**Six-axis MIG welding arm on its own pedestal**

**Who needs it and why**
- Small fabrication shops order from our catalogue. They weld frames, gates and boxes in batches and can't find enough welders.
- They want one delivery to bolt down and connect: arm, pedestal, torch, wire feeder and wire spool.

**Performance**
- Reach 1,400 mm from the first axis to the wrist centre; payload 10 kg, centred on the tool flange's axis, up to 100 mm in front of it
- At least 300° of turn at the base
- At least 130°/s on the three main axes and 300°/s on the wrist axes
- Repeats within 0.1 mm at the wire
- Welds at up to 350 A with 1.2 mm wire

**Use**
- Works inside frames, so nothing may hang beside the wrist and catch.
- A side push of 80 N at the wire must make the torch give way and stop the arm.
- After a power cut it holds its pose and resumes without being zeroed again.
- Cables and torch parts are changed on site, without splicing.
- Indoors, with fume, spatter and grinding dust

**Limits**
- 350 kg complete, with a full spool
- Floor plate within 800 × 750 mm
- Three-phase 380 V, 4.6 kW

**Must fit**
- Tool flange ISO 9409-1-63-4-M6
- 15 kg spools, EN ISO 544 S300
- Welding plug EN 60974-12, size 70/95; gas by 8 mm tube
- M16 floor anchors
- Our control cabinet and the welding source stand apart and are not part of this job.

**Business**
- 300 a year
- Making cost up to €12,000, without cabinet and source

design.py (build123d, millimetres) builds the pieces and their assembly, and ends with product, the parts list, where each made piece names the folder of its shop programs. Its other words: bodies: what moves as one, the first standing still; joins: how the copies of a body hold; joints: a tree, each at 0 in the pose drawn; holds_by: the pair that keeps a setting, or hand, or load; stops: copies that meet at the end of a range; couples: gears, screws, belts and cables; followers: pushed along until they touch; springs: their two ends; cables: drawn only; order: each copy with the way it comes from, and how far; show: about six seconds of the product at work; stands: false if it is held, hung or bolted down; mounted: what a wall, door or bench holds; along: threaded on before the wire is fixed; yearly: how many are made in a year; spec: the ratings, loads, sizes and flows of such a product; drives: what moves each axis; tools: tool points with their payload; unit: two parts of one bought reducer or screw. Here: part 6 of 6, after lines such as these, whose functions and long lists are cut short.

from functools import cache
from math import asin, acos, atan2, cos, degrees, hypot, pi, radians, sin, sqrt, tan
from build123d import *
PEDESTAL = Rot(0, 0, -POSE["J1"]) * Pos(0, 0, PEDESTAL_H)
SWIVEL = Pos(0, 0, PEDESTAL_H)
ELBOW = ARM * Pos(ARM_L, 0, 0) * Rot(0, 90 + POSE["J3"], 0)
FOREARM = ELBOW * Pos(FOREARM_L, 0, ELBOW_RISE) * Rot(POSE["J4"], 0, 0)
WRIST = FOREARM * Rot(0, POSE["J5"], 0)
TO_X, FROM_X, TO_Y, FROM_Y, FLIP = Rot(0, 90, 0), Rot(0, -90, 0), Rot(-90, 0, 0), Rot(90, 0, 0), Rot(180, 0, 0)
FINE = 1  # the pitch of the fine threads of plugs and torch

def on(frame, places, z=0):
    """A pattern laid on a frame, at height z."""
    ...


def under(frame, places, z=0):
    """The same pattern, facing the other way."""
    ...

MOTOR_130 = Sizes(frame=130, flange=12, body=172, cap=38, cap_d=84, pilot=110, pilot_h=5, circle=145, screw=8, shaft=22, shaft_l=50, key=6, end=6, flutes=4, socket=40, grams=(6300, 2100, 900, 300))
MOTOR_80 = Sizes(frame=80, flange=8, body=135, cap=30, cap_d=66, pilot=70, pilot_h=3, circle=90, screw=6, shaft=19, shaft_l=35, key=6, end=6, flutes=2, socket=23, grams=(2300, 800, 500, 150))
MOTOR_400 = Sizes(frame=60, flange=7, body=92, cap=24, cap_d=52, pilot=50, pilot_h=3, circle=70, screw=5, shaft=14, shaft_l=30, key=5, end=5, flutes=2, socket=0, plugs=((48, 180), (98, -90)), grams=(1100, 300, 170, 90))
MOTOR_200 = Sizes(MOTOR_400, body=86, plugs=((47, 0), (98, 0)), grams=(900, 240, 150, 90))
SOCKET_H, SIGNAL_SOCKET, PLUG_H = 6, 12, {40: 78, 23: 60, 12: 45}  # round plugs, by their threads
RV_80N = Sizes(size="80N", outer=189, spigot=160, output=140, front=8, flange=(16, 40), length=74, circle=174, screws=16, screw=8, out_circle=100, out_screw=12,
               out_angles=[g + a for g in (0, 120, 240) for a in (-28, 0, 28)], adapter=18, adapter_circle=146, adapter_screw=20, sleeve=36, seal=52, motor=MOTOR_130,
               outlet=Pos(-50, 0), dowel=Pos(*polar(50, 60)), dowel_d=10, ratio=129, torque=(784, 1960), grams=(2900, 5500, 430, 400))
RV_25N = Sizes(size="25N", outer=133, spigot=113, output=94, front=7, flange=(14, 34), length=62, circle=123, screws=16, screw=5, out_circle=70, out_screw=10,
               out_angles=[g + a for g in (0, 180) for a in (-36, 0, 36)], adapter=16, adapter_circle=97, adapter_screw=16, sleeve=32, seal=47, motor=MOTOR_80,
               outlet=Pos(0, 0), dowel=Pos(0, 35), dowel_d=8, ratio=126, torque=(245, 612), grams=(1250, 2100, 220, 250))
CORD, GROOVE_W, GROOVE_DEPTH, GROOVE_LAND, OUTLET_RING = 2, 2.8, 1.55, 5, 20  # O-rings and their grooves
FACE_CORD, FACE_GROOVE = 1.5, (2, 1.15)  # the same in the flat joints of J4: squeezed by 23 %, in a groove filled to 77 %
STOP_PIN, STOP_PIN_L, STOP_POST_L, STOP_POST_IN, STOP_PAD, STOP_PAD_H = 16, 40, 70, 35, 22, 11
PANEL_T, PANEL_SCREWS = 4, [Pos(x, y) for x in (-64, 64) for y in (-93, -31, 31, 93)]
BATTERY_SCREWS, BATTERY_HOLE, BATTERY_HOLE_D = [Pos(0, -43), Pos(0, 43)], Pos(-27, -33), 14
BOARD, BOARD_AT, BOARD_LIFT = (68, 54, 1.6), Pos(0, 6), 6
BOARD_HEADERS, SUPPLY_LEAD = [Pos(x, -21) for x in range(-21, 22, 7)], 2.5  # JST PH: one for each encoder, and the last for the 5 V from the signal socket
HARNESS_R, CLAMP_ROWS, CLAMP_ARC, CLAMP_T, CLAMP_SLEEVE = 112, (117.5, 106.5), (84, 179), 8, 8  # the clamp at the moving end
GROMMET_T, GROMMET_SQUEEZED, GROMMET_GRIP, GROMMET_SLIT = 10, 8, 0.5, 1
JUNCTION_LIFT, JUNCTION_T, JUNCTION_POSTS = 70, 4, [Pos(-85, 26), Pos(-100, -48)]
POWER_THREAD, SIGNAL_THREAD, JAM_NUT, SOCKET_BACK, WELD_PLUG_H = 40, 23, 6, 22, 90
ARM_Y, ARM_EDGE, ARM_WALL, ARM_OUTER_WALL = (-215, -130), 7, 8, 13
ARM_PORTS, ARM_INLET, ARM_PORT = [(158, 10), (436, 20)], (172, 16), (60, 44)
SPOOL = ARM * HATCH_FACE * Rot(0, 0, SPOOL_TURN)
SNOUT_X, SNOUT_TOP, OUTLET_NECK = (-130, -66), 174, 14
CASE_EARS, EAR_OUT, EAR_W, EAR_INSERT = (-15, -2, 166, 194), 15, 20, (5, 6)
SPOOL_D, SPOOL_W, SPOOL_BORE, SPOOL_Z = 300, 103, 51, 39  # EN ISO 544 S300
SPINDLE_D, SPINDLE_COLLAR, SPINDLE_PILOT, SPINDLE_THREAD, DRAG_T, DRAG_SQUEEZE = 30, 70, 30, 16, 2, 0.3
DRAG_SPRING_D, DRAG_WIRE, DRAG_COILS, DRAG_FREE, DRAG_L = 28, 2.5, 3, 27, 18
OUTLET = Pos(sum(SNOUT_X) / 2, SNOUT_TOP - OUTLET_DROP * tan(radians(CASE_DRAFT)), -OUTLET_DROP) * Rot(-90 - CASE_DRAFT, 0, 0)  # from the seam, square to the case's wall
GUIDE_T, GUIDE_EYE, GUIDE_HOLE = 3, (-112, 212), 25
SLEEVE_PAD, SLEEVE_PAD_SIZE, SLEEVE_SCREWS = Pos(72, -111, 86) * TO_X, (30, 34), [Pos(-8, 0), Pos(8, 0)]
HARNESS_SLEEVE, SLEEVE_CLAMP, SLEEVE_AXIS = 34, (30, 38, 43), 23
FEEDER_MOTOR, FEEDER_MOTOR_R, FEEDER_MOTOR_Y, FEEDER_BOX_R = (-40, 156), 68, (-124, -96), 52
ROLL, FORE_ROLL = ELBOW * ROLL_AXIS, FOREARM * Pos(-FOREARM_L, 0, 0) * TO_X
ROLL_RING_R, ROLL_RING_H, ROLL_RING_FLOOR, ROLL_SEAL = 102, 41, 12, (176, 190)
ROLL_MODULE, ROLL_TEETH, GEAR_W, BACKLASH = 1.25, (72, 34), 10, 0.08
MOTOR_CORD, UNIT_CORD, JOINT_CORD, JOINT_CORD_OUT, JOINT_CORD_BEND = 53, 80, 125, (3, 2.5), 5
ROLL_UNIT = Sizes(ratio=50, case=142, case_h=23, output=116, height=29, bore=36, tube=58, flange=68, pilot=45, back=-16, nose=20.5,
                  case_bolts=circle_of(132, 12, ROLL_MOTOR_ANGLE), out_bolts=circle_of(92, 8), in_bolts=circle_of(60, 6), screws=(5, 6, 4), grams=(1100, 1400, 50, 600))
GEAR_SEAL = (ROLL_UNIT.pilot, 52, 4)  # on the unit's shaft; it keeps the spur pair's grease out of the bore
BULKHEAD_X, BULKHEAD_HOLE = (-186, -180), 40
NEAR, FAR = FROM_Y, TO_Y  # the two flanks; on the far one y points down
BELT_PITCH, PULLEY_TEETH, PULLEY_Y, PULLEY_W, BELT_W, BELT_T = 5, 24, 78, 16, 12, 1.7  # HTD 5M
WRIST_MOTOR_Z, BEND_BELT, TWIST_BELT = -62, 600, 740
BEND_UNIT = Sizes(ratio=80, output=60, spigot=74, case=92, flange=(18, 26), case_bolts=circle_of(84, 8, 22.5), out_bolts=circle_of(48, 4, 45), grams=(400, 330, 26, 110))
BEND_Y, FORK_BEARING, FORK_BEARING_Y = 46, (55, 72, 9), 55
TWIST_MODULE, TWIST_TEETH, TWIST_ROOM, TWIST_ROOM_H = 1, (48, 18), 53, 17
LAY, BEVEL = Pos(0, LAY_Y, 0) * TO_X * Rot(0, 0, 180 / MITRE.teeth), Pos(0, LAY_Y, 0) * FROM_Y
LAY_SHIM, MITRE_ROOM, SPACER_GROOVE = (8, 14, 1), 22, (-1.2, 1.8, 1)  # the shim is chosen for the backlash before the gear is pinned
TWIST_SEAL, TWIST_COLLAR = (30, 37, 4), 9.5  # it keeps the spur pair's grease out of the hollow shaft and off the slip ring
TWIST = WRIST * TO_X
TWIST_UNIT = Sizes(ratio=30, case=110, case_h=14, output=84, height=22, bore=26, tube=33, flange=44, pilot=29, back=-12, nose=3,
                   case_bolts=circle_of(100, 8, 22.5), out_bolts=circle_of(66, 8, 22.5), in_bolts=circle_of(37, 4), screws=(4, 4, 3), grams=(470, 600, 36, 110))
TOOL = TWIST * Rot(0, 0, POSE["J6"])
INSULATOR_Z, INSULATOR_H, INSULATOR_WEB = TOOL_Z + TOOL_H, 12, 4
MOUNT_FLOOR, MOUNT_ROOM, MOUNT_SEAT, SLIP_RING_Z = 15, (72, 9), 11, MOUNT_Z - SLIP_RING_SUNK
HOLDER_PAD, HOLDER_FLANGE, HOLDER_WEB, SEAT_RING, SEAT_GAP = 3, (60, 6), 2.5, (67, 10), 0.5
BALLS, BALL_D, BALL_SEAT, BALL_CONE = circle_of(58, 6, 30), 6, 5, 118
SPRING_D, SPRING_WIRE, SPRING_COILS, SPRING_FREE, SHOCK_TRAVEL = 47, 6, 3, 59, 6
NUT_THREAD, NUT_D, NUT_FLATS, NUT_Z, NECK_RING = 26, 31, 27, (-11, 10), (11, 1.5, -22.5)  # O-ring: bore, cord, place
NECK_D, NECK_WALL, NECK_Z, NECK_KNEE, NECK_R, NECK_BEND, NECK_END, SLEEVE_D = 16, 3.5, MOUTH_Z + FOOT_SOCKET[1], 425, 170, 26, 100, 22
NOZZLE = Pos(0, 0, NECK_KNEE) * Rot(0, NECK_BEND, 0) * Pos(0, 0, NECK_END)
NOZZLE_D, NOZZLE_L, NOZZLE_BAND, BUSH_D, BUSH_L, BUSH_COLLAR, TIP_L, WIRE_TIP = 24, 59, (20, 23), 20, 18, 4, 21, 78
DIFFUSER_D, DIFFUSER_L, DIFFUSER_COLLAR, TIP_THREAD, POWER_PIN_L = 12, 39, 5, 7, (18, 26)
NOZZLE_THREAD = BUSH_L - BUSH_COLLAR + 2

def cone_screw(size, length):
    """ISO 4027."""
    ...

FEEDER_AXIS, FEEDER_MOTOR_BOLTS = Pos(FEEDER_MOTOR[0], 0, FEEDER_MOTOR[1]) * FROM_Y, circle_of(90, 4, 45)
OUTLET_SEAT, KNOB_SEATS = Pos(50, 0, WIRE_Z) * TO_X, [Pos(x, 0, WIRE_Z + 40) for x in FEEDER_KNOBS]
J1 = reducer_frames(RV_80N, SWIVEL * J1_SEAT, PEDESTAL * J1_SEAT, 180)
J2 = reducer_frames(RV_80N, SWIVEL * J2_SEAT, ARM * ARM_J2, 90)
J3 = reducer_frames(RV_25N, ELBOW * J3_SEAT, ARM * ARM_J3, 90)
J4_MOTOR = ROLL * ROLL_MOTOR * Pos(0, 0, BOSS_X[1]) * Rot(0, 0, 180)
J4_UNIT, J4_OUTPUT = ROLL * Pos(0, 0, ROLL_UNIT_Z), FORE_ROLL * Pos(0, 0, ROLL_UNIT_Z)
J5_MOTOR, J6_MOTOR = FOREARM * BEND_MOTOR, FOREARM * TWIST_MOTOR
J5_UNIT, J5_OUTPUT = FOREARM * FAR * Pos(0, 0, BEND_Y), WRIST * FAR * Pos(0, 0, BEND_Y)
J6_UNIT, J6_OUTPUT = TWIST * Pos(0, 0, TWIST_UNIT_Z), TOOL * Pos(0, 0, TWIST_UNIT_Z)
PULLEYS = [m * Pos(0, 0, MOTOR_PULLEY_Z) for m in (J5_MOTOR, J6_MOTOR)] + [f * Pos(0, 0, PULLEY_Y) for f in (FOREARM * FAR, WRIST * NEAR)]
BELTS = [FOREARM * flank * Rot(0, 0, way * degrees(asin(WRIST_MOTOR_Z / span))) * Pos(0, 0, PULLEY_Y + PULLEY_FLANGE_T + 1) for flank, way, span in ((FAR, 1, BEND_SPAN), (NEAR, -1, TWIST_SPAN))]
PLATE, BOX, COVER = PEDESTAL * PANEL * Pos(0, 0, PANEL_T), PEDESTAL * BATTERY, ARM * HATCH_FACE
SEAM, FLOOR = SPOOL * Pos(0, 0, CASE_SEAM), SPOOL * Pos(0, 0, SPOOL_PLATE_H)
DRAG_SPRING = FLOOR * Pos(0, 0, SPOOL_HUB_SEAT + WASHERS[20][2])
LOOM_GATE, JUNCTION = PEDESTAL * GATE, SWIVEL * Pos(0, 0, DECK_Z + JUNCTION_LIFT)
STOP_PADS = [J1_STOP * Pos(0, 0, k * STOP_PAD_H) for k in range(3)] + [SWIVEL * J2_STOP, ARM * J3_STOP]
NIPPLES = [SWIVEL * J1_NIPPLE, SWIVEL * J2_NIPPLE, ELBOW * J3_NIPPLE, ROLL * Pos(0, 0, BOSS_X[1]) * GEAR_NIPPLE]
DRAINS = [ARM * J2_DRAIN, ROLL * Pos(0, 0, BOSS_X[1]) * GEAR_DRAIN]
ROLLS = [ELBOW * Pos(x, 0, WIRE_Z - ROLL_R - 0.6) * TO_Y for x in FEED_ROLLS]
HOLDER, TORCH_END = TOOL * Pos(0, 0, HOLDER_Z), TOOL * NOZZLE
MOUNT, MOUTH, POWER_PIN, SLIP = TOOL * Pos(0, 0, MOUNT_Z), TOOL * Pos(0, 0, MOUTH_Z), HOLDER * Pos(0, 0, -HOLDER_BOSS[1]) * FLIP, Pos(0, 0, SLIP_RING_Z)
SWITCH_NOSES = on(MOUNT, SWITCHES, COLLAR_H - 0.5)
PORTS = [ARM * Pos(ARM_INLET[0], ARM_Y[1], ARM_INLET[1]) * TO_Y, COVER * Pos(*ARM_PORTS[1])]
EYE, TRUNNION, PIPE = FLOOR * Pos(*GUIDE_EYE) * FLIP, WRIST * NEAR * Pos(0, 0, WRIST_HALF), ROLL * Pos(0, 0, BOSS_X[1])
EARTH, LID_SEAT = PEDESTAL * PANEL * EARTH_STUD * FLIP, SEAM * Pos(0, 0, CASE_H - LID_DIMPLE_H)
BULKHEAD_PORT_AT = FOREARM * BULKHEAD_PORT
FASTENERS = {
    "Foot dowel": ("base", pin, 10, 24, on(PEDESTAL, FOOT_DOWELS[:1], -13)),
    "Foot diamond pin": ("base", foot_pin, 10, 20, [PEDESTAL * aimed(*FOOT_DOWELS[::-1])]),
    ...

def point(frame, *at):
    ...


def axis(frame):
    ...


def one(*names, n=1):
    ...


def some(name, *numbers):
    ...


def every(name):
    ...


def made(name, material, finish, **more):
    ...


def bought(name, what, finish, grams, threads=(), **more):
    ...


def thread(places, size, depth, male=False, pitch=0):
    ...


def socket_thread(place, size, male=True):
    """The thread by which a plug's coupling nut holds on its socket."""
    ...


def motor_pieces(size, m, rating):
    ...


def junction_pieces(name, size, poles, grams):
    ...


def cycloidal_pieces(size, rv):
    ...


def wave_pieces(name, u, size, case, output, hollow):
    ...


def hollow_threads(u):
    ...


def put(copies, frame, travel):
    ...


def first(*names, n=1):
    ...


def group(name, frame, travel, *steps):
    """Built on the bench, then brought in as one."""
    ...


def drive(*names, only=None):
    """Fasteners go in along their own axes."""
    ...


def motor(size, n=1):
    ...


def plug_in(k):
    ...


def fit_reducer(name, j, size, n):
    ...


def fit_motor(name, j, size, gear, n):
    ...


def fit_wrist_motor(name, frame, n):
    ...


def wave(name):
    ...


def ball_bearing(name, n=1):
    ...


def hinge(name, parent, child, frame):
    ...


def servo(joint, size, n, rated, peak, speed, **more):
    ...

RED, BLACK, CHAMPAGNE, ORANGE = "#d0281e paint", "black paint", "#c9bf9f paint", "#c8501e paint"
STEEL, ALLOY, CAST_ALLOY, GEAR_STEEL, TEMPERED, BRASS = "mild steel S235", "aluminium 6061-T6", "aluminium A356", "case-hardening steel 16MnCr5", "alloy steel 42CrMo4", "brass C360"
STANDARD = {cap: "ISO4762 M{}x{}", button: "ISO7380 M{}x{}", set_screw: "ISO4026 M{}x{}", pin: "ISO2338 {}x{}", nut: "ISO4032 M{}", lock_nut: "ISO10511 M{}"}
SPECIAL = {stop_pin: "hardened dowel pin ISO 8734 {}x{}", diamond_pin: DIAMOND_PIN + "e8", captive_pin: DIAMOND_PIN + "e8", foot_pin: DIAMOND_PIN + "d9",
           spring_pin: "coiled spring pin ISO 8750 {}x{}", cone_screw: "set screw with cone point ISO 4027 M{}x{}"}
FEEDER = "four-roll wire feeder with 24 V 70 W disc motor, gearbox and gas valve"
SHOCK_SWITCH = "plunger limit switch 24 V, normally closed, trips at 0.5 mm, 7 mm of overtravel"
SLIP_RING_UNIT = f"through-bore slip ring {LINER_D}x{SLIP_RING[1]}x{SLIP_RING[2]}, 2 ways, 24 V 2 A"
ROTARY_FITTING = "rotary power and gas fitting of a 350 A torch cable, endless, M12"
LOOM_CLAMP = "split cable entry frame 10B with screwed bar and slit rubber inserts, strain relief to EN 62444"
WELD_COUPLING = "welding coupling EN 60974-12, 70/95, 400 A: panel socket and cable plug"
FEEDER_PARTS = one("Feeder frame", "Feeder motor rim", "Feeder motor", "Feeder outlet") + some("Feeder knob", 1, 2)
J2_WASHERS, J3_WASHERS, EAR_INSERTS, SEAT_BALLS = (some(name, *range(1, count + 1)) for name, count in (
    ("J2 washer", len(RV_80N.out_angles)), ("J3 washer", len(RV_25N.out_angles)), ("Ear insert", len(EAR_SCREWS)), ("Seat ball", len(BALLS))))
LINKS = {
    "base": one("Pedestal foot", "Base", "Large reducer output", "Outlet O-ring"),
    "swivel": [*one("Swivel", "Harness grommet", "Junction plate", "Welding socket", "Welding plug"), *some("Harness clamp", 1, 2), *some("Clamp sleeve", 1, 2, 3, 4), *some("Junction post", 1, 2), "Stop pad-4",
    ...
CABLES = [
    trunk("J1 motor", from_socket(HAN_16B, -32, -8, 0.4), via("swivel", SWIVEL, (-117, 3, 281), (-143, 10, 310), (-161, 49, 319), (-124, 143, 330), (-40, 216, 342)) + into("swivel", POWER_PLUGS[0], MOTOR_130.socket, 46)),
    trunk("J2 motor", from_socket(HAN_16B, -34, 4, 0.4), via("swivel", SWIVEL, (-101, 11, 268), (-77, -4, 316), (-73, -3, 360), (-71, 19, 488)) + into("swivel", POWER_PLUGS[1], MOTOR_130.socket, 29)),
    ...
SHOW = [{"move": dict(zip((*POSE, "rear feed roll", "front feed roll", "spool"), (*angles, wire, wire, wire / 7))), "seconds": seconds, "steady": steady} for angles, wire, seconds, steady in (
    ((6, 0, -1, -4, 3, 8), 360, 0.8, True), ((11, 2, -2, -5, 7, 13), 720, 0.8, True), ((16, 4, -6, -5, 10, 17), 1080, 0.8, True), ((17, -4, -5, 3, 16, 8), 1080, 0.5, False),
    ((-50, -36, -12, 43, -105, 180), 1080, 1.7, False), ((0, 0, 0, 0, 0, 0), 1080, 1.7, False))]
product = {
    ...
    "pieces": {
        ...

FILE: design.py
        **made("Torch boot", "silicone", "black rubber"),
        **made("Swan neck", "copper", "copper", threads=thread([Pos(0, 0, -NECK_Z) * NOZZLE], 10, 15, pitch=FINE)),
        **made("Diffuser", BRASS, "brass", threads=thread([Pos(0, 0, -3)], 10, 8, True, FINE) + thread([FLIP], DIFFUSER_D, BUSH_L - 3, True, FINE)),
        **made("Gas nozzle", "copper", "nickel", threads=thread([FLIP], BUSH_D, NOZZLE_THREAD, pitch=FINE)),
        **motor_pieces("Large", MOTOR_130, "2.4 kW 7.7 Nm, 4500 rpm at most,"),
        **motor_pieces("Elbow", MOTOR_80, "1 kW 3.2 Nm, 4500 rpm at most,"),
        **motor_pieces("Roll", MOTOR_400, "400 W 1.27 Nm, 6500 rpm at most,"),
        **motor_pieces("Wrist", MOTOR_200, "200 W 0.64 Nm, 6500 rpm at most,"),
        **cycloidal_pieces("Large", RV_80N),
        **cycloidal_pieces("Small", RV_25N),
        **wave_pieces("Roll", ROLL_UNIT, "32 hollow", thread(under(Location(), ROLL_UNIT.case_bolts), ROLL_UNIT.screws[0], 14), *hollow_threads(ROLL_UNIT)),
        **wave_pieces("Bend", BEND_UNIT, "20", (), thread(under(Location(), BEND_UNIT.out_bolts), 5, 10), thread([Pos(0, 0, PULLEY_Y + PULLEY_W - BEND_Y - 0.3)], 5, 12)),
        **wave_pieces("Twist", TWIST_UNIT, "25 hollow, output tapped 8 x M4 on a 66 mm circle,", (), *hollow_threads(TWIST_UNIT)),
        **bought("Roll seal", "thin-section shaft seal {}x{}x7".format(*ROLL_SEAL), "black rubber", 45, material="rubber NBR"),
        **bought("Gear seal", "thin-section shaft seal G {}x{}x{}".format(*GEAR_SEAL), "black rubber", 4, material="rubber NBR"),
        **bought("Twist seal", "thin-section shaft seal G {}x{}x{}".format(*TWIST_SEAL), "black rubber", 2, material="rubber NBR"),
        **bought("Gear case O-ring", f"O-ring {JOINT_CORD}x{FACE_CORD}, laid in its groove", "black rubber", 0.9, material="rubber NBR"),
        **{f"{name} O-ring": {"bought": f"ORING {inner}x{FACE_CORD}", "material": "rubber NBR"} for name, inner in (("Motor", MOTOR_CORD), ("Roll unit", UNIT_CORD))},
        **bought("Screw seal", "bonded seal 5.7x9x1 for M5", "zinc steel", 0.3),
        **bought("Fork bearing outer ring", "ball bearing 6811-2RS", "steel", 50),
        **bought("Fork bearing inner ring", "ball bearing 6811-2RS", "steel", 33),

        **{f"{name} bearing {part} ring": {"bought": f"BEARING {number}"} for name, number in (("Bevel", 698), ("Pinion", 6901)) for part in ("outer", "inner")},
        **bought("Mitre gear", "mitre gear, module 1, 20 teeth, hardened", "steel", 19, material="steel C45"),
        **bought("Mitre shim", "shim ring DIN 988 {}x{}x{}, thickness to suit".format(*LAY_SHIM), "steel", 0.8),
        **bought("Pulley key", "parallel key DIN 6885 A 5x5x12", "steel", 2),
        **bought("Bend belt", f"toothed belt HTD {BEND_BELT}-5M-{BELT_W}", "black rubber", 28, material="rubber CR"),
        **bought("Twist belt", f"toothed belt HTD {TWIST_BELT}-5M-{BELT_W}", "black rubber", 34, material="rubber CR"),
        **bought("Large power plug", "keyed motor plug M40, 3 poles and earth of 70 A, 2 of 30 A, 630 V", "nickel", 260, socket_thread(Location(), MOTOR_130.socket, False)),
        **bought("Elbow power plug", "keyed motor plug M23, 6 poles, 28 A, 630 V", "nickel", 110, socket_thread(Location(), MOTOR_80.socket, False)),
        **bought("Encoder plug", "keyed plug M12, 8 poles, screened", "black plastic", 22, socket_thread(Location(), SIGNAL_SOCKET, False)),
        **bought("Small power plug", "low angled servo motor plug, keyed, 4 poles of 10 A 250 V and 2 for the brake, IP65", "black plastic", 10),
        **bought("Small encoder plug", "low angled encoder plug, keyed, 7 poles, screened, IP65", "black plastic", 10),
        **bought("Power socket", "heavy-duty connector Han-Modular 16B with two levers: three CD modules (3 x 40 A, 4 x 10 A, 830 V) and one DD module (12 x 10 A, 250 V), keyed", "grey paint", 380),
        **bought("Signal socket", "heavy-duty connector Han 42 DD in a 10B housing with two levers, 10 A crimp contacts, keyed", "grey paint", 240),
        **bought("Welding terminal", "shrouded welding panel plug EN 60974-12, 70/95, 400 A", "black plastic", 150, thread([Pos(0, 0, -2)], 20, PANEL_T + 4, True, 1.5)),
        **bought("Terminal nut", "lock nut M20x1.5", "black plastic", 4, thread([Pos(0, 0, 6)], 20, 6, pitch=1.5)),
        **bought("Loom frame", LOOM_CLAMP, "black plastic", 55),
        **{k: v for leads in ("Motor", "Welding", "Encoder") for k, v in bought(f"{leads} lead insert", LOOM_CLAMP, "black rubber", 12, material="TPE").items()},
        **bought("Junction post", f"hexagon standoff M8x{JUNCTION_LIFT}, male and female", "zinc steel", 80, thread([Location()], 8, 14, True) + thread([Pos(0, 0, JUNCTION_LIFT)], 8, 16)),
        **junction_pieces("Arm power", POWER_THREAD, "24 poles and earth, 20 A, 400 V", (150, 26, 260)),
        **junction_pieces("Arm signal", SIGNAL_THREAD, "26 poles, screened", (50, 8, 110)),
        **bought("Welding socket", WELD_COUPLING, "black plastic", 120, thread([Pos(0, 0, -2)], 20, JUNCTION_T + 4, True, 1.5) + thread([Pos(0, 0, 20)], 13, 20, pitch=2)),
        **bought("Welding plug", WELD_COUPLING, "black rubber", 160, thread([Pos(0, 0, 18)], 13, 18, True, 2)),
        **bought("Gas inlet", "bulkhead union for 8 mm tube", "nickel", 30, thread([Pos(0, 0, -2)], 14, 16, True, 1)),
        **bought("Gas inlet nut", "lock nut M14x1", "nickel", 4, thread([Pos(0, 0, 4)], 14, 4, pitch=1)),
        **bought("Grease outlet", "bulkhead union for 8 mm tube, with screw cap", "nickel", 36, thread([Pos(0, 0, -2)], 14, 16, True, 1)),
        **bought("Grease outlet nut", "lock nut M14x1", "nickel", 4, thread([Pos(0, 0, 4)], 14, 4, pitch=1)),
        **bought("Tube fitting", "push-in stud fitting M10x1 taper for 8 mm tube", "nickel", 16, thread([Location()], 10, 7, True, FINE)),
        **bought("Standoff", "hexagon standoff M3x6, male and female", "brass", 1.5, thread([Location()], 3, 6, True) + thread([Pos(0, 0, BOARD_LIFT)], 3, 5.2)),
        **bought("Sleeve clamp", f"two-part strain relief clamp for a {HARNESS_SLEEVE} mm cable sleeve", "black plastic", 25),
        **bought("Lifting eye", "eye bolt DIN 580 M16", "zinc steel", 280, thread([Location()], 16, 27, True)),
        **bought("Grease nipple", "grease nipple DIN 71412 A M6", "zinc steel", 3, thread([Location()], 6, 5, True)),
        **bought("Grease plug", "screw plug DIN 910 M10x1 with its own seal", "zinc steel", 12, thread([Location()], 10, 8, True, FINE)),
        **bought("Drain plug", "taper plug DIN 906 M10x1", "zinc steel", 4, thread([Location()], 10, 8, True, FINE)),
        **bought("Bonded seal", "bonded seal 6.7x10x1 for M6", "zinc steel", 0.3),
        **bought("Clamp sleeve", f"steel spacer sleeve {CLAMP_SLEEVE}x5.3x{GROMMET_SQUEEZED}", "zinc steel", 1.8),
        **bought("Stop pad", f"polyurethane buffer sleeve {STOP_PAD}x{STOP_PAD_H} for a {STOP_PIN} mm pin", "black rubber", 3, material="TPU"),
        **bought("Inner grommet", f"oval grommet {ARM_PORT[0]}x{ARM_PORT[1]} for a wall of {ARM_WALL}", "black rubber", 9, material="rubber NBR"),
        **bought("Outer grommet", f"oval grommet {ARM_PORT[0]}x{ARM_PORT[1]} for a wall of {ARM_OUTER_WALL}", "black rubber", 12, material="rubber NBR"),
        **bought("Guide grommet", f"grommet {GUIDE_HOLE}x19 for a wall of {GUIDE_T}", "black rubber", 3, material="rubber NBR"),
        **bought("Bulkhead grommet", f"membrane grommet {BULKHEAD_HOLE} for a wall of {BULKHEAD_X[1] - BULKHEAD_X[0]}, flame retardant", "black rubber", 9, material="rubber CR"),
        **bought("Lead bush", f"split cable bush {BATTERY_HOLE_D} for a bundle of {3 * SUPPLY_LEAD} mm", "black rubber", 3, material="rubber NBR"),
        **bought("Slot seal", "rubber cord 5x3, cut to length", "black rubber", 0.2, material="rubber NBR"),
        **bought("Outlet nut", "lock nut M14x1", "nickel", 4, thread([Pos(0, 0, 4)], OUTLET_NECK, 4, pitch=FINE)),
        "Ear insert": {"bought": f"INSERT M4x{EAR_INSERT[1]}"},
        "Outlet O-ring": {"bought": f"ORING {OUTLET_RING}x{CORD}", "material": "rubber NBR"},
        "Neck O-ring": {"bought": "ORING {}x{}".format(*NECK_RING), "material": "silicone"},
        "Seat ball": {"bought": f"BALL {BALL_D}"},
        **bought("Wire spool", "spool EN ISO 544 S300 with 15 kg of 1.2 mm wire", "copper", 15700, prop=True),
        **bought("Feeder frame", FEEDER, "aluminium", 2100, thread([OUTLET_SEAT], 12, 12) + thread(KNOB_SEATS, 6, 8) + thread(on(FEEDER_AXIS, FEEDER_MOTOR_BOLTS, -FEEDER_MOTOR_Y[1]), 4, 12)),
        **bought("Feeder motor rim", FEEDER, CHAMPAGNE, 900),
        **bought("Feeder motor", FEEDER, BLACK, 700),
        **bought("Feed roll", FEEDER, "steel", 170),
        **bought("Feeder knob", FEEDER, "black plastic", 25, thread([Location()], 6, 7, True)),
        **bought("Feeder outlet", FEEDER, "brass", 200, thread([Location()], 12, 10, True)),
        **bought("Shock switch", SHOCK_SWITCH, "steel", 7),
        **bought("Switch plunger", SHOCK_SWITCH, "steel", 1),
        **bought("Slip ring stator", SLIP_RING_UNIT, "black plastic", 8),
        **bought("Slip ring rotor", SLIP_RING_UNIT, "black plastic", 18),
        **bought("Seat dowel", "zirconia dowel pin 4x12", "white plastic", 0.9, material="ceramic"),
        **bought("Earth lock washer", "serrated lock washer DIN 6798 A 6.4", "zinc steel", 0.4),
        **bought("Earth lug", "ring lug DIN 46234 6-2.5", "tin", 1.2, material="copper"),
        **bought("Power pin", ROTARY_FITTING, "brass", 50, thread([Location()], 12, 14, True)),
        **bought("Power swivel", ROTARY_FITTING, "brass", 35),
        **bought("Nozzle bush", "nozzle insulator for a 350 A torch, glass-mica to 500 C, brass threads M12x1 and M20x1", "white plastic", 16,
                 thread([Pos(0, 0, BUSH_L)], BUSH_D, BUSH_L - BUSH_COLLAR - 2, True, FINE) + thread([FLIP], DIFFUSER_D, BUSH_L, pitch=FINE), material="ceramic"),
        **bought("Neck sleeve", "silicone insulating sleeve 22x15", "black rubber", 40, material="silicone"),
        **bought("Contact tip", "contact tip M6x28 for 1.2 mm wire", "copper", 9, thread([Location()], 6, TIP_THREAD, True), material="copper"),
        **{f"{name} washer": {"bought": f"ISO7089 M{size}"} for name, size in (("Foot", 16), ("J2", 12), ("J3", 10), ("Lid", 8), ("Insulator", 6), ("Thrust", 20), ("Spring", SPINDLE_THREAD))},
        **{name: {"bought": STANDARD[kind].format(size, length)} if kind in STANDARD else
           {"bought": SPECIAL[kind].format(size, length), "finish": "steel", "grams": round(0.00785 * kind(size, length).volume, 1),
            **({"threads": thread([Location()], size, length - 2, True)} if kind is cone_screw else {})} for name, (_, kind, size, length, _) in FASTENERS.items()},
    },
    "bodies": {body: copies + [c for name, row in FASTENERS.items() if row[0] == body for c in every(name)] for body, copies in LINKS.items()},
    "joins": [
        *[[f"Pedestal side-{n}", f"Pedestal {part}-1", "weld"] for n in (1, 2) for part in ("top", "front", "back", "foot")],
        *[[f"Pedestal {end}-1", f"Pedestal {part}-1", "weld"] for end in ("back", "front") for part in ("top", "foot")],
        *[[f"Trough {band}-1", f"Trough {part}-1", "weld"] for band in ("sleeve", "wall") for part in ("floor", "shelf")],
        [*one("Trough roof", "Trough sleeve"), "weld"],
        *[[copy, f"{seat}-1", "press"] for name, seat in (("Foot dowel", "Pedestal top"), ("Foot diamond pin", "Pedestal top"), ("J1 dowel", "Base"), ("J2 dowel", "Lower arm"), ("J3 dowel", "Lower arm"),
                                                       ("J2 stop pin", "Swivel"), ("J3 stop pin", "Lower arm"), ("Gear case dowel", "Elbow"), ("Gear case diamond pin", "Elbow"), ("Wrist ring diamond pin", "Wrist housing"),
                                                       ("Roll ring dowel", "Gear case"), ("Wrist ring dowel", "Wrist housing"), ("Bevel shaft pin", "Bevel shaft"), ("Pinion shaft pin", "Pinion shaft"), ("Tool dowel", "Tool flange"),
                                                       ("Holder key", "Mount shell"), ("Mount dowel", "Mount base"), ("Shell dowel", "Mount base"), ("Index pin", "Neck foot")) for copy in every(name)],
        *[[f"Stop pad-{n}", post, "press"] for n, post in enumerate(3 * one("J1 stop post") + one("J2 stop pin", "J3 stop pin"), 1)],
        *[[*one(f"{size} input seal", f"{size} adapter", n=n), "press"] for size, n in (("Large", 1), ("Large", 2), ("Small", 1))],
        *[[*one(*pair), "press"] for pair in (("Roll seal", "Roll ring"), ("Fork bearing inner ring", "Trunnion"), ("J1 stop post", "Base"), ("Lead bush", "Base"), ("Gear seal", "Gear case"),
                                              ("Wrist liner", "Wrist housing"), ("Twist seal", "Wrist housing"), ("Holder pad", "Torch holder"), ("Torch boot", "Mount shell"), ("Neck sleeve", "Swan neck"),
                                              ("Slip ring stator", "Wrist liner"), ("Holder insulator", "Torch holder"), ("Seat ring", "Holder insulator"), ("Seat dowel", "Torch holder"))],
        [*one("Swan neck", "Neck foot"), "solder"],  # silver filler, by torch
        *[[copy, "Mount shell-1", "press"] for copy in SEAT_BALLS],
        *[[copy, "Spool case-1", "press"] for copy in EAR_INSERTS],
        *[[*one(*pair), "snap"] for pair in (("Inner grommet", "Lower arm"), ("Outer grommet", "Lower arm"), ("Guide grommet", "Cable guide"), ("Bulkhead grommet", "Forearm"))],
        *[[*pair, "glue"] for pair in (one("Drag washer", "Spindle"), one("Slot seal", "Trunnion"), ("Cover gasket-1", "Forearm-1"), ("Cover gasket-2", "Forearm-1"))],
        *[[f"{name} bearing inner ring-{n}", f"{name} shaft-1", "press"] for name in ("Bevel", "Pinion") for n in (1, 2)],
        ["Pinion bearing outer ring-2", "Wrist housing-1", "glue"],  # retaining compound
        *[[*one(*pair), "glue"] for pair in (("Wrist ring", "Wrist housing"), ("Twist reducer case", "Wrist ring"), ("Twist gear", "Twist wave generator"))],  # anaerobic sealant, in the screwed joints of the J6 spur room
    ],
    "joints": [
        hinge("J1", "base", "swivel", J1.case),
        hinge("J2", "swivel", "lower arm", J2.case),
        hinge("J3", "lower arm", "elbow", J3.case),
        hinge("J4", "elbow", "forearm", J4_UNIT),
        hinge("J5", "forearm", "wrist", FOREARM * FAR),
        hinge("J6", "wrist", "tool", J6_UNIT),
        *[hinge(name, link, name, frame) for name, link, frame in (
            ("J1 rotor", "swivel", J1.case), ("J2 rotor", "swivel", J2.case), ("J3 rotor", "elbow", J3.case), ("J4 input", "elbow", J4_UNIT), ("J4 rotor", "elbow", J4_MOTOR),
            ("J5 input", "forearm", J5_UNIT), ("J5 rotor", "forearm", J5_MOTOR), ("J6 input", "wrist", J6_UNIT), ("pinion shaft", "wrist", WRIST * LAY), ("bevel shaft", "wrist", WRIST * BEVEL),
            ("J6 rotor", "forearm", J6_MOTOR), ("rear feed roll", "elbow", ROLLS[0]), ("front feed roll", "elbow", ROLLS[1]))],
        {**hinge("spool", "lower arm", "spool", SPOOL * Pos(0, 0, SPOOL_Z + SPOOL_W / 2)), "holds_by": one("Drag washer", "Spool hub")},
        *[{"name": name, "type": "slide", "on": "tool", "moves": body, "at": point(place), "axis": axis(place * FLIP), "range": [0, SHOCK_TRAVEL]}
          for name, body, place in (("shock", "torch", HOLDER), *[(f"plunger {n}", f"plunger {n}", nose) for n, nose in enumerate(SWITCH_NOSES, 1)])],
        hinge("cable swivel", "torch", "cable swivel", POWER_PIN * Pos(0, 0, POWER_PIN_L[0] / 2)),
    ],
    "stops": [{"joint": "shock", "at": at, "between": one(*pair)} for at, pair in ((0, ("Seat ring", "Seat ball")), (SHOCK_TRAVEL, ("Holder pad", "Mount base")))],
    "followers": [{"joint": f"plunger {n}", "between": [f"Switch plunger-{n}", "Holder pad-1"], "toward": -1} for n in (1, 2, 3)],
    "springs": [{"copy": "Mount spring-1", "from": ["tool", point(MOUNT, 0, 0, MOUNT_FLOOR)], "to": ["torch", point(HOLDER, 0, 0, -HOLDER_PAD)]},
                {"copy": "Drag spring-1", "from": ["lower arm", point(DRAG_SPRING, 0, 0, DRAG_L)], "to": ["spool", point(DRAG_SPRING)]}],
    "couples": [
        {"follows": "J1 rotor", "drive": "J1", "ratio": -RV_80N.ratio, "between": one("Large input gear", "Large reducer output"), "unit": True},
        {"follows": "J2 rotor", "drive": "J2", "ratio": RV_80N.ratio, "between": one("Large input gear", "Large reducer output", n=2), "unit": True},
        {"follows": "J3 rotor", "drive": "J3", "ratio": -RV_25N.ratio, "between": one("Small input gear", "Small reducer output"), "unit": True},
        *[{"follows": f"{joint} input", "drive": joint, "ratio": -u.ratio, "between": one(f"{name} wave generator", f"{name} reducer output"), "unit": True}
          for joint, name, u in (("J4", "Roll", ROLL_UNIT), ("J5", "Bend", BEND_UNIT), ("J6", "Twist", TWIST_UNIT))],
        {"follows": "J4 rotor", "drive": "J4 input", "ratio": -ROLL_TEETH[0] / ROLL_TEETH[1], "between": one("Roll pinion", "Roll gear")},
        {"follows": "J5 rotor", "drive": "J5 input", "between": one("Motor pulley", "Pulley"), "belt": "Bend belt-1"},
        {"follows": "pinion shaft", "drive": "J6 input", "ratio": -TWIST_TEETH[0] / TWIST_TEETH[1], "between": one("Pinion shaft", "Twist gear")},
        {"follows": "bevel shaft", "drive": "pinion shaft", "ratio": -1, "between": some("Mitre gear", 1, 2)},
        {"follows": "J6 rotor", "drive": "bevel shaft", "between": one("Motor pulley", "Pulley", n=2), "belt": "Twist belt-1"},
    ],
    "drives": [
        servo("J1", "Large", 1, *RV_80N.torque, 148),  # what the reducers bear; at 80 % the motors give 795 Nm through the large one and 320 through the small one
        servo("J2", "Large", 2, *RV_80N.torque, 160),
        servo("J3", "Elbow", 1, *RV_25N.torque, 170),
        servo("J4", "Roll", 1, 76, 216, 340),
        servo("J5", "Wrist", 1, 34, 74, 375),
        servo("J6", "Wrist", 2, 27, 50, 450, **{"with": "J5"}),
        *[{"joint": f"{end} feed roll", "by": ["Feeder motor-1", f"Feed roll-{n}"], "rated": 1.5, "peak": 3, "speed": 1000} for n, end in enumerate(("rear", "front"), 1)],
    ],
    "tools": [{"on": "Tool flange-1", "at": point(TOOL, 0, 0, INSULATOR_Z), "payload_kg": 10}],
    "cables": CABLES,
    "order": [
        first("Pedestal foot"),
        put(some("Pedestal side", 1, 2), PEDESTAL, 60),
        put(one("Pedestal back"), PEDESTAL * FROM_X, 60),
        put(one("Pedestal top"), PEDESTAL, 60),
        put(one("Pedestal front"), PEDESTAL * TO_X, 160),
        put(some("Lifting eye", 1, 2), PEDESTAL, 40),
        *drive("Foot dowel", "Foot diamond pin"),
        *group("base and swivel", PEDESTAL, 60, first("Swivel"), *fit_reducer("J1", J1, "Large", 1), put(one("Outlet O-ring"), J1.case * FLIP, 20),
               *group("base", PEDESTAL * FLIP, 80, first("Base"), *drive("J1 dowel"),
                      *group("trough", PEDESTAL, 170, first("Trough floor"), *[put(one(f"Trough {part}"), PEDESTAL, 160) for part in ("sleeve", "shelf", "wall", "roof")]), *drive("Trough screw")),
               *drive("J1 output screw"), put(one("Tube fitting"), PEDESTAL * FLIP, 30)),
        put(some("Foot washer", 1, 2, 3, 4), PEDESTAL, 40),
        *drive("Foot bolt"),
        put(one("J1 stop post"), PEDESTAL, 110),
        *[put(some("Stop pad", n), PEDESTAL, 50) for n in (1, 2, 3)],
        # with J1 at 150 degrees the finished loom is fed down the swivel's slot and drawn out of the connector box; both clamps then close round it
        *group("loom clamp", SWIVEL, 110, first("Harness clamp"), put(one("Harness grommet"), SWIVEL, 20), put(some("Clamp sleeve", 1, 2, 3, 4), SWIVEL, 20), put(some("Harness clamp", 2), SWIVEL, 20),
               *drive("Clamp screw", only=(3, 4)), *drive("Clamp nut")),
        *drive("Clamp screw", only=(1, 2)),
        put(one("Loom frame", "Motor lead insert", "Welding lead insert", "Encoder lead insert"), LOOM_GATE, 110),
        *drive("Loom frame screw"),
        put(some("Junction post", 1, 2), SWIVEL, 40),
        *group("junction", SWIVEL, 40, first("Junction plate"), put(one("Arm power socket", "Arm signal socket"), SWIVEL * FLIP, 30), put(one("Arm power nut", "Arm signal nut") + some("Gas inlet", 2), SWIVEL, 30),
               put(one("Welding socket"), SWIVEL, 30), put(one("Terminal nut", "Gas inlet nut", n=2), SWIVEL * FLIP, 30)),
        *drive("Junction screw"),
        *fit_motor("J1", J1, "Large", "Large", 1),
        *fit_reducer("J2", J2, "Large", 2),
        *fit_motor("J2", J2, "Large", "Large", 2),
        *[put(some("Grease nipple", n), NIPPLES[n - 1], 20) for n in (1, 2)],
        put(some("Outlet O-ring", 2), J2.case * FLIP, 20),
        *drive("J2 stop pin"),
        put(some("Stop pad", 4), STOP_PADS[3], 30),
        *group("lower arm", COVER, 60, first("Lower arm"), put(one("Inner grommet"), PORTS[0], 30), put(one("Outer grommet"), PORTS[1], 30),
               *drive("J2 dowel", "J3 dowel"), put(one("Drain plug"), DRAINS[0], 20)),
        *[put(J2_WASHERS[k::2], COVER, 60) for k in (0, 1)],
        *drive("J2 output screw", "J3 stop pin"),
        put(some("Stop pad", 5), STOP_PADS[4], 30),
        *group("elbow", J3.case, 60, first("Elbow"), *fit_reducer("J3", J3, "Small", 1), put(some("Outlet O-ring", 3), J3.case * FLIP, 20), put(some("Grease nipple", 3), NIPPLES[2], 20)),
        put(J3_WASHERS, COVER, 60),
        *drive("J3 output screw"),
        put(one("Grease plug"), COVER, 50),
        *fit_motor("J3", J3, "Elbow", "Small", 1),
        *drive("Gear case dowel", "Gear case diamond pin"),
        *group("gear case", ROLL, 160,
               first("Gear case"), put(one("Gear seal"), ROLL, 30), put(some("Grease nipple", 4), NIPPLES[3], 20), put(some("Drain plug", 2), DRAINS[1], 20), put(one("Guide pipe"), ROLL * FLIP, 120),
               *drive("Roll ring dowel"), put(one("Gear case O-ring"), ROLL, 20), put(one("Motor O-ring"), ROLL * FLIP, 20),
               *group("J4 motor", ROLL * FLIP, 50, {"put": motor("Roll") + one("Roll rotor")}, put(one("Roll pinion"), ROLL, 40), *drive("Pinion set screw")),
               *drive("J4 motor screw")),
        *drive("Gear case screw"),
        *plug_in(4),
        *group("forearm", ROLL, 120,
               first("Forearm"),
               *group("wrist", TWIST, 160,
                      first("Wrist housing"),
                      *group("pinion shaft", TWIST, 130, first("Pinion shaft"), put(ball_bearing("Pinion", 2), TWIST * FLIP, 110), put(one("Bearing spacer"), TWIST * FLIP, 110),
                             put(ball_bearing("Pinion"), TWIST * FLIP, 30), put(one("Mitre shim"), TWIST * FLIP, 30), put(some("Mitre gear", 2), TWIST * FLIP, 30), *drive("Pinion shaft pin")),
                      *drive("Spacer set screw", "Wrist ring dowel", "Wrist ring diamond pin"),
                      put(one("Mark block"), WRIST * NEAR, 30), *drive("Mark block screw"),
                      put(one("Wrist ring"), TWIST, 30), *drive("Wrist ring screw", "Wrist grease screw"), put(one("Wrist liner"), TWIST, 90), *drive("Liner set screw"), put(one("Twist seal"), TWIST, 110)),
               put(wave("Bend"), J5_UNIT, 50), *drive("J5 case screw", "J5 output screw"),
               *group("trunnion", WRIST * NEAR, 70,
                      first("Trunnion"),
                      # both bearings are pressed on by their inner rings, while the shaft's end stands on the anvil
                      *group("bevel shaft", WRIST * NEAR, 60, first("Bevel shaft"), put(ball_bearing("Bevel", 2), WRIST * FAR, 50), put(one("Pulley key"), TWIST, 20)),
                      put(ball_bearing("Bevel"), WRIST * FAR, 30), put(one("Mitre gear"), WRIST * FAR, 30), *drive("Bevel shaft pin"), put(one("Slot seal"), WRIST * FAR, 20)),
               *drive("Trunnion screw"),
               put(ball_bearing("Fork"), WRIST * NEAR, 50), put(one("Bearing retainer"), WRIST * NEAR, 50), *drive("Retainer screw"),
               *[put(some("Pulley", n), PULLEYS[n + 1], 30) for n in (1, 2)],
               put(one("Bulkhead grommet"), BULKHEAD_PORT_AT, 20),
               *group("roll unit", ROLL * FLIP, 40, {"put": wave("Roll")}, put(one("Roll hub"), ROLL, 30), *drive("J4 output screw")), *drive("Hub screw"),
               *group("roll ring", ROLL * FLIP, 70, first("Roll ring"), put(one("Roll unit O-ring"), ROLL, 40), put(one("Roll seal"), ROLL, 20)), put(one("Screw seal"), ROLL * FLIP, 20), *drive("J4 case screw"),
               put(one("Roll gear"), ROLL * FLIP, 30), *drive("J4 gear screw")),
        *drive("Roll ring screw"),
        put(one("Zero plate"), ROLL * FROM_Y, 20),
        *drive("Zero plate screw"),
        *group("twist unit", TWIST, 110, {"put": wave("Twist")}, put(one("Twist gear"), TWIST * FLIP, 20), *drive("J6 gear screw")),
        *drive("J6 case screw"),
        *group("tool flange", TOOL, 30, first("Tool flange"), *drive("Tool dowel")),
        *drive("J6 output screw"),
        # the arm's loom is pulled, small plugs first; the wrist motors' leads reach out of their windows, and are plugged in there
        put(one("Arm power plug", "Arm signal plug", "Welding plug"), SWIVEL, 30),
        *fit_wrist_motor("J5", J5_MOTOR, 1), *fit_wrist_motor("J6", J6_MOTOR, 2),
        put(one("Bend belt"), BELTS[0], 30), put(one("Twist belt"), BELTS[1], 30),
        *[put(some("Pulley flange", n), place, 20) for n, place in enumerate(PULLEYS, 1)], *drive("Pulley screw", "Motor plate screw"),
        put(one("Sleeve clamp"), ELBOW * SLEEVE_PAD, 8),
        *drive("Sleeve clamp screw"),
        *group("connector plate", PLATE, 40,
               first("Connector plate"), put(one("Power socket", "Signal socket", "Welding terminal", "Gas inlet", "Grease outlet"), PLATE, 40),
               put(one("Terminal nut", "Gas inlet nut", "Grease outlet nut"), PLATE * FLIP, 40), *drive("Socket screw", "Earth stud"),
               put(one("Earth lock washer"), EARTH, 20), put(one("Earth lug"), EARTH, 20), *drive("Earth nut")),
        *drive("Connector plate screw"),
        put(some("Standoff", 1, 2, 3, 4) + one("Lead bush"), BOX, 20),
        put(one("Battery board"), BOX, 20),
        *drive("Board screw"),
        put(one("Battery cover"), BOX, 50),
        *drive("Battery cover screw"),
        put(one("Harness cover"), COVER, 20),
        put(some("Cable clip", 1, 2), COVER, 30),
        *drive("Harness cover screw", "Clip screw"),
        *[put([copy], FOREARM * flank, 40) for n, cover, flank in ((1, "Near", NEAR), (2, "Far", FAR)) for copy in (f"Cover gasket-{n}", f"{cover} cover-1")],
        *drive("Cover screw"),
        # welding gear
        put(one("Feeder pad"), ELBOW, 30),
        *drive("Feeder pad screw"),
        *group("spool plate", SPOOL, 30, first("Spool plate"), put(one("Spindle"), SPOOL, 20), *drive("Spindle screw")),
        *drive("Spool plate screw"),
        *group("spool case", SPOOL, 150, first("Spool case"), put(EAR_INSERTS, SPOOL, 20), put(one("Cable guide"), SPOOL * FLIP, 20), put(one("Guide grommet"), EYE, 20), *drive("Guide screw", "Guide nut"),
               *group("wire outlet", SEAM * OUTLET, 20, first("Wire outlet"), *drive("Conduit set screw")), put(one("Outlet nut"), SEAM * OUTLET * FLIP, 12)),
        *drive("Spool case screw"),
        put(one("Drag washer"), SPOOL, 150),
        *group("spool hub", SPOOL, 150, first("Spool hub"), *drive("Spool pin")),
        *[put(one(name), SPOOL, 80) for name in ("Thrust washer", "Drag spring", "Spring washer")],
        *drive("Drag nut"),
        *[put(one(name), SPOOL, 150) for name in ("Wire spool", "Spool retainer", "Spool lid", "Lid washer")],
        *drive("Lid screw", "Ear screw"),
        put(one("Torch insulator"), TOOL, 20),
        put(some("Insulator washer", 1, 2, 3, 4), TOOL, 20),
        *drive("Insulator screw"),
        put(one("Slip ring stator", "Slip ring rotor"), TOOL, 20),
        *drive("Slip ring screw"),
        *group("mount base", TOOL, 20, first("Mount base"), *drive("Shell dowel"), put(every("Mount dowel"), TOOL * FLIP, 20),
               *[put(one("Shock switch", "Switch plunger", n=n), TOOL, 60) for n in (1, 2, 3)], *drive("Switch set screw")),
        *drive("Mount screw"),
        put(one("Mount spring"), TOOL, 80),
        *group("torch holder", TOOL, 80, first("Torch holder"), *[put(one(name), TOOL, 80) for name in ("Seat dowel", "Holder insulator", "Seat ring")],
               put(one("Power pin", "Power swivel"), POWER_PIN, 30), put(one("Holder pad"), POWER_PIN, 40)),
        *group("mount shell", TOOL, 150, first("Mount shell"), put(SEAT_BALLS, TOOL * FLIP, 80), *drive("Holder key")),
        *drive("Shell screw"),
        # the torch cable has gone in with the holder; the divider is pushed over it sideways and slid into the pipe, and the feeder takes the cable's end
        {"put": one("Cable divider"), "path": [[round(v, 2) for v in way] for way in (Plane(ROLL).z_dir * -44, Plane(ROLL).x_dir * -140)]},
        *drive("Guide pipe screw"),
        *group("feeder", ELBOW, 160, {"put": FEEDER_PARTS + some("Feed roll", 1, 2)}, *drive("Feeder motor screw")),
        *drive("Feeder screw"),
        *group("swan neck", TOOL, 80, first("Neck foot"), *drive("Index pin"), put(one("Neck nut"), TOOL, 40), put(one("Swan neck"), TOOL, 30), put(one("Neck O-ring"), TOOL * FLIP, 20),
               {"put": one("Neck sleeve"), "along": "Swan neck-1"}),
        {"put": one("Torch boot"), "along": "Neck sleeve-1"},
        *group("diffuser", TORCH_END, 30, first("Diffuser"), put(one("Nozzle bush"), TORCH_END * FLIP, 40)),
        *[put(one(name), TORCH_END, 70) for name in ("Contact tip", "Gas nozzle")],
    ],
    "show": SHOW,
    "stands": False,
    "mounted": one("Pedestal foot"),
    # The volts and watts are the cabinet's; what is bare on the torch carries the welding source's 14 to 36 V, 80 V unloaded.
    "spec": {"grams": 302000, "volts": 380, "watts": 4600,
             "flows": [{"of": "argon", "bar": 0.1, "in": point(POWER_PIN, 2.3, 0, POWER_PIN_L[1] - 2), "out": point(TORCH_END, 5, 0, BUSH_COLLAR + NOZZLE_L - 2), "bore": 2}]},
}
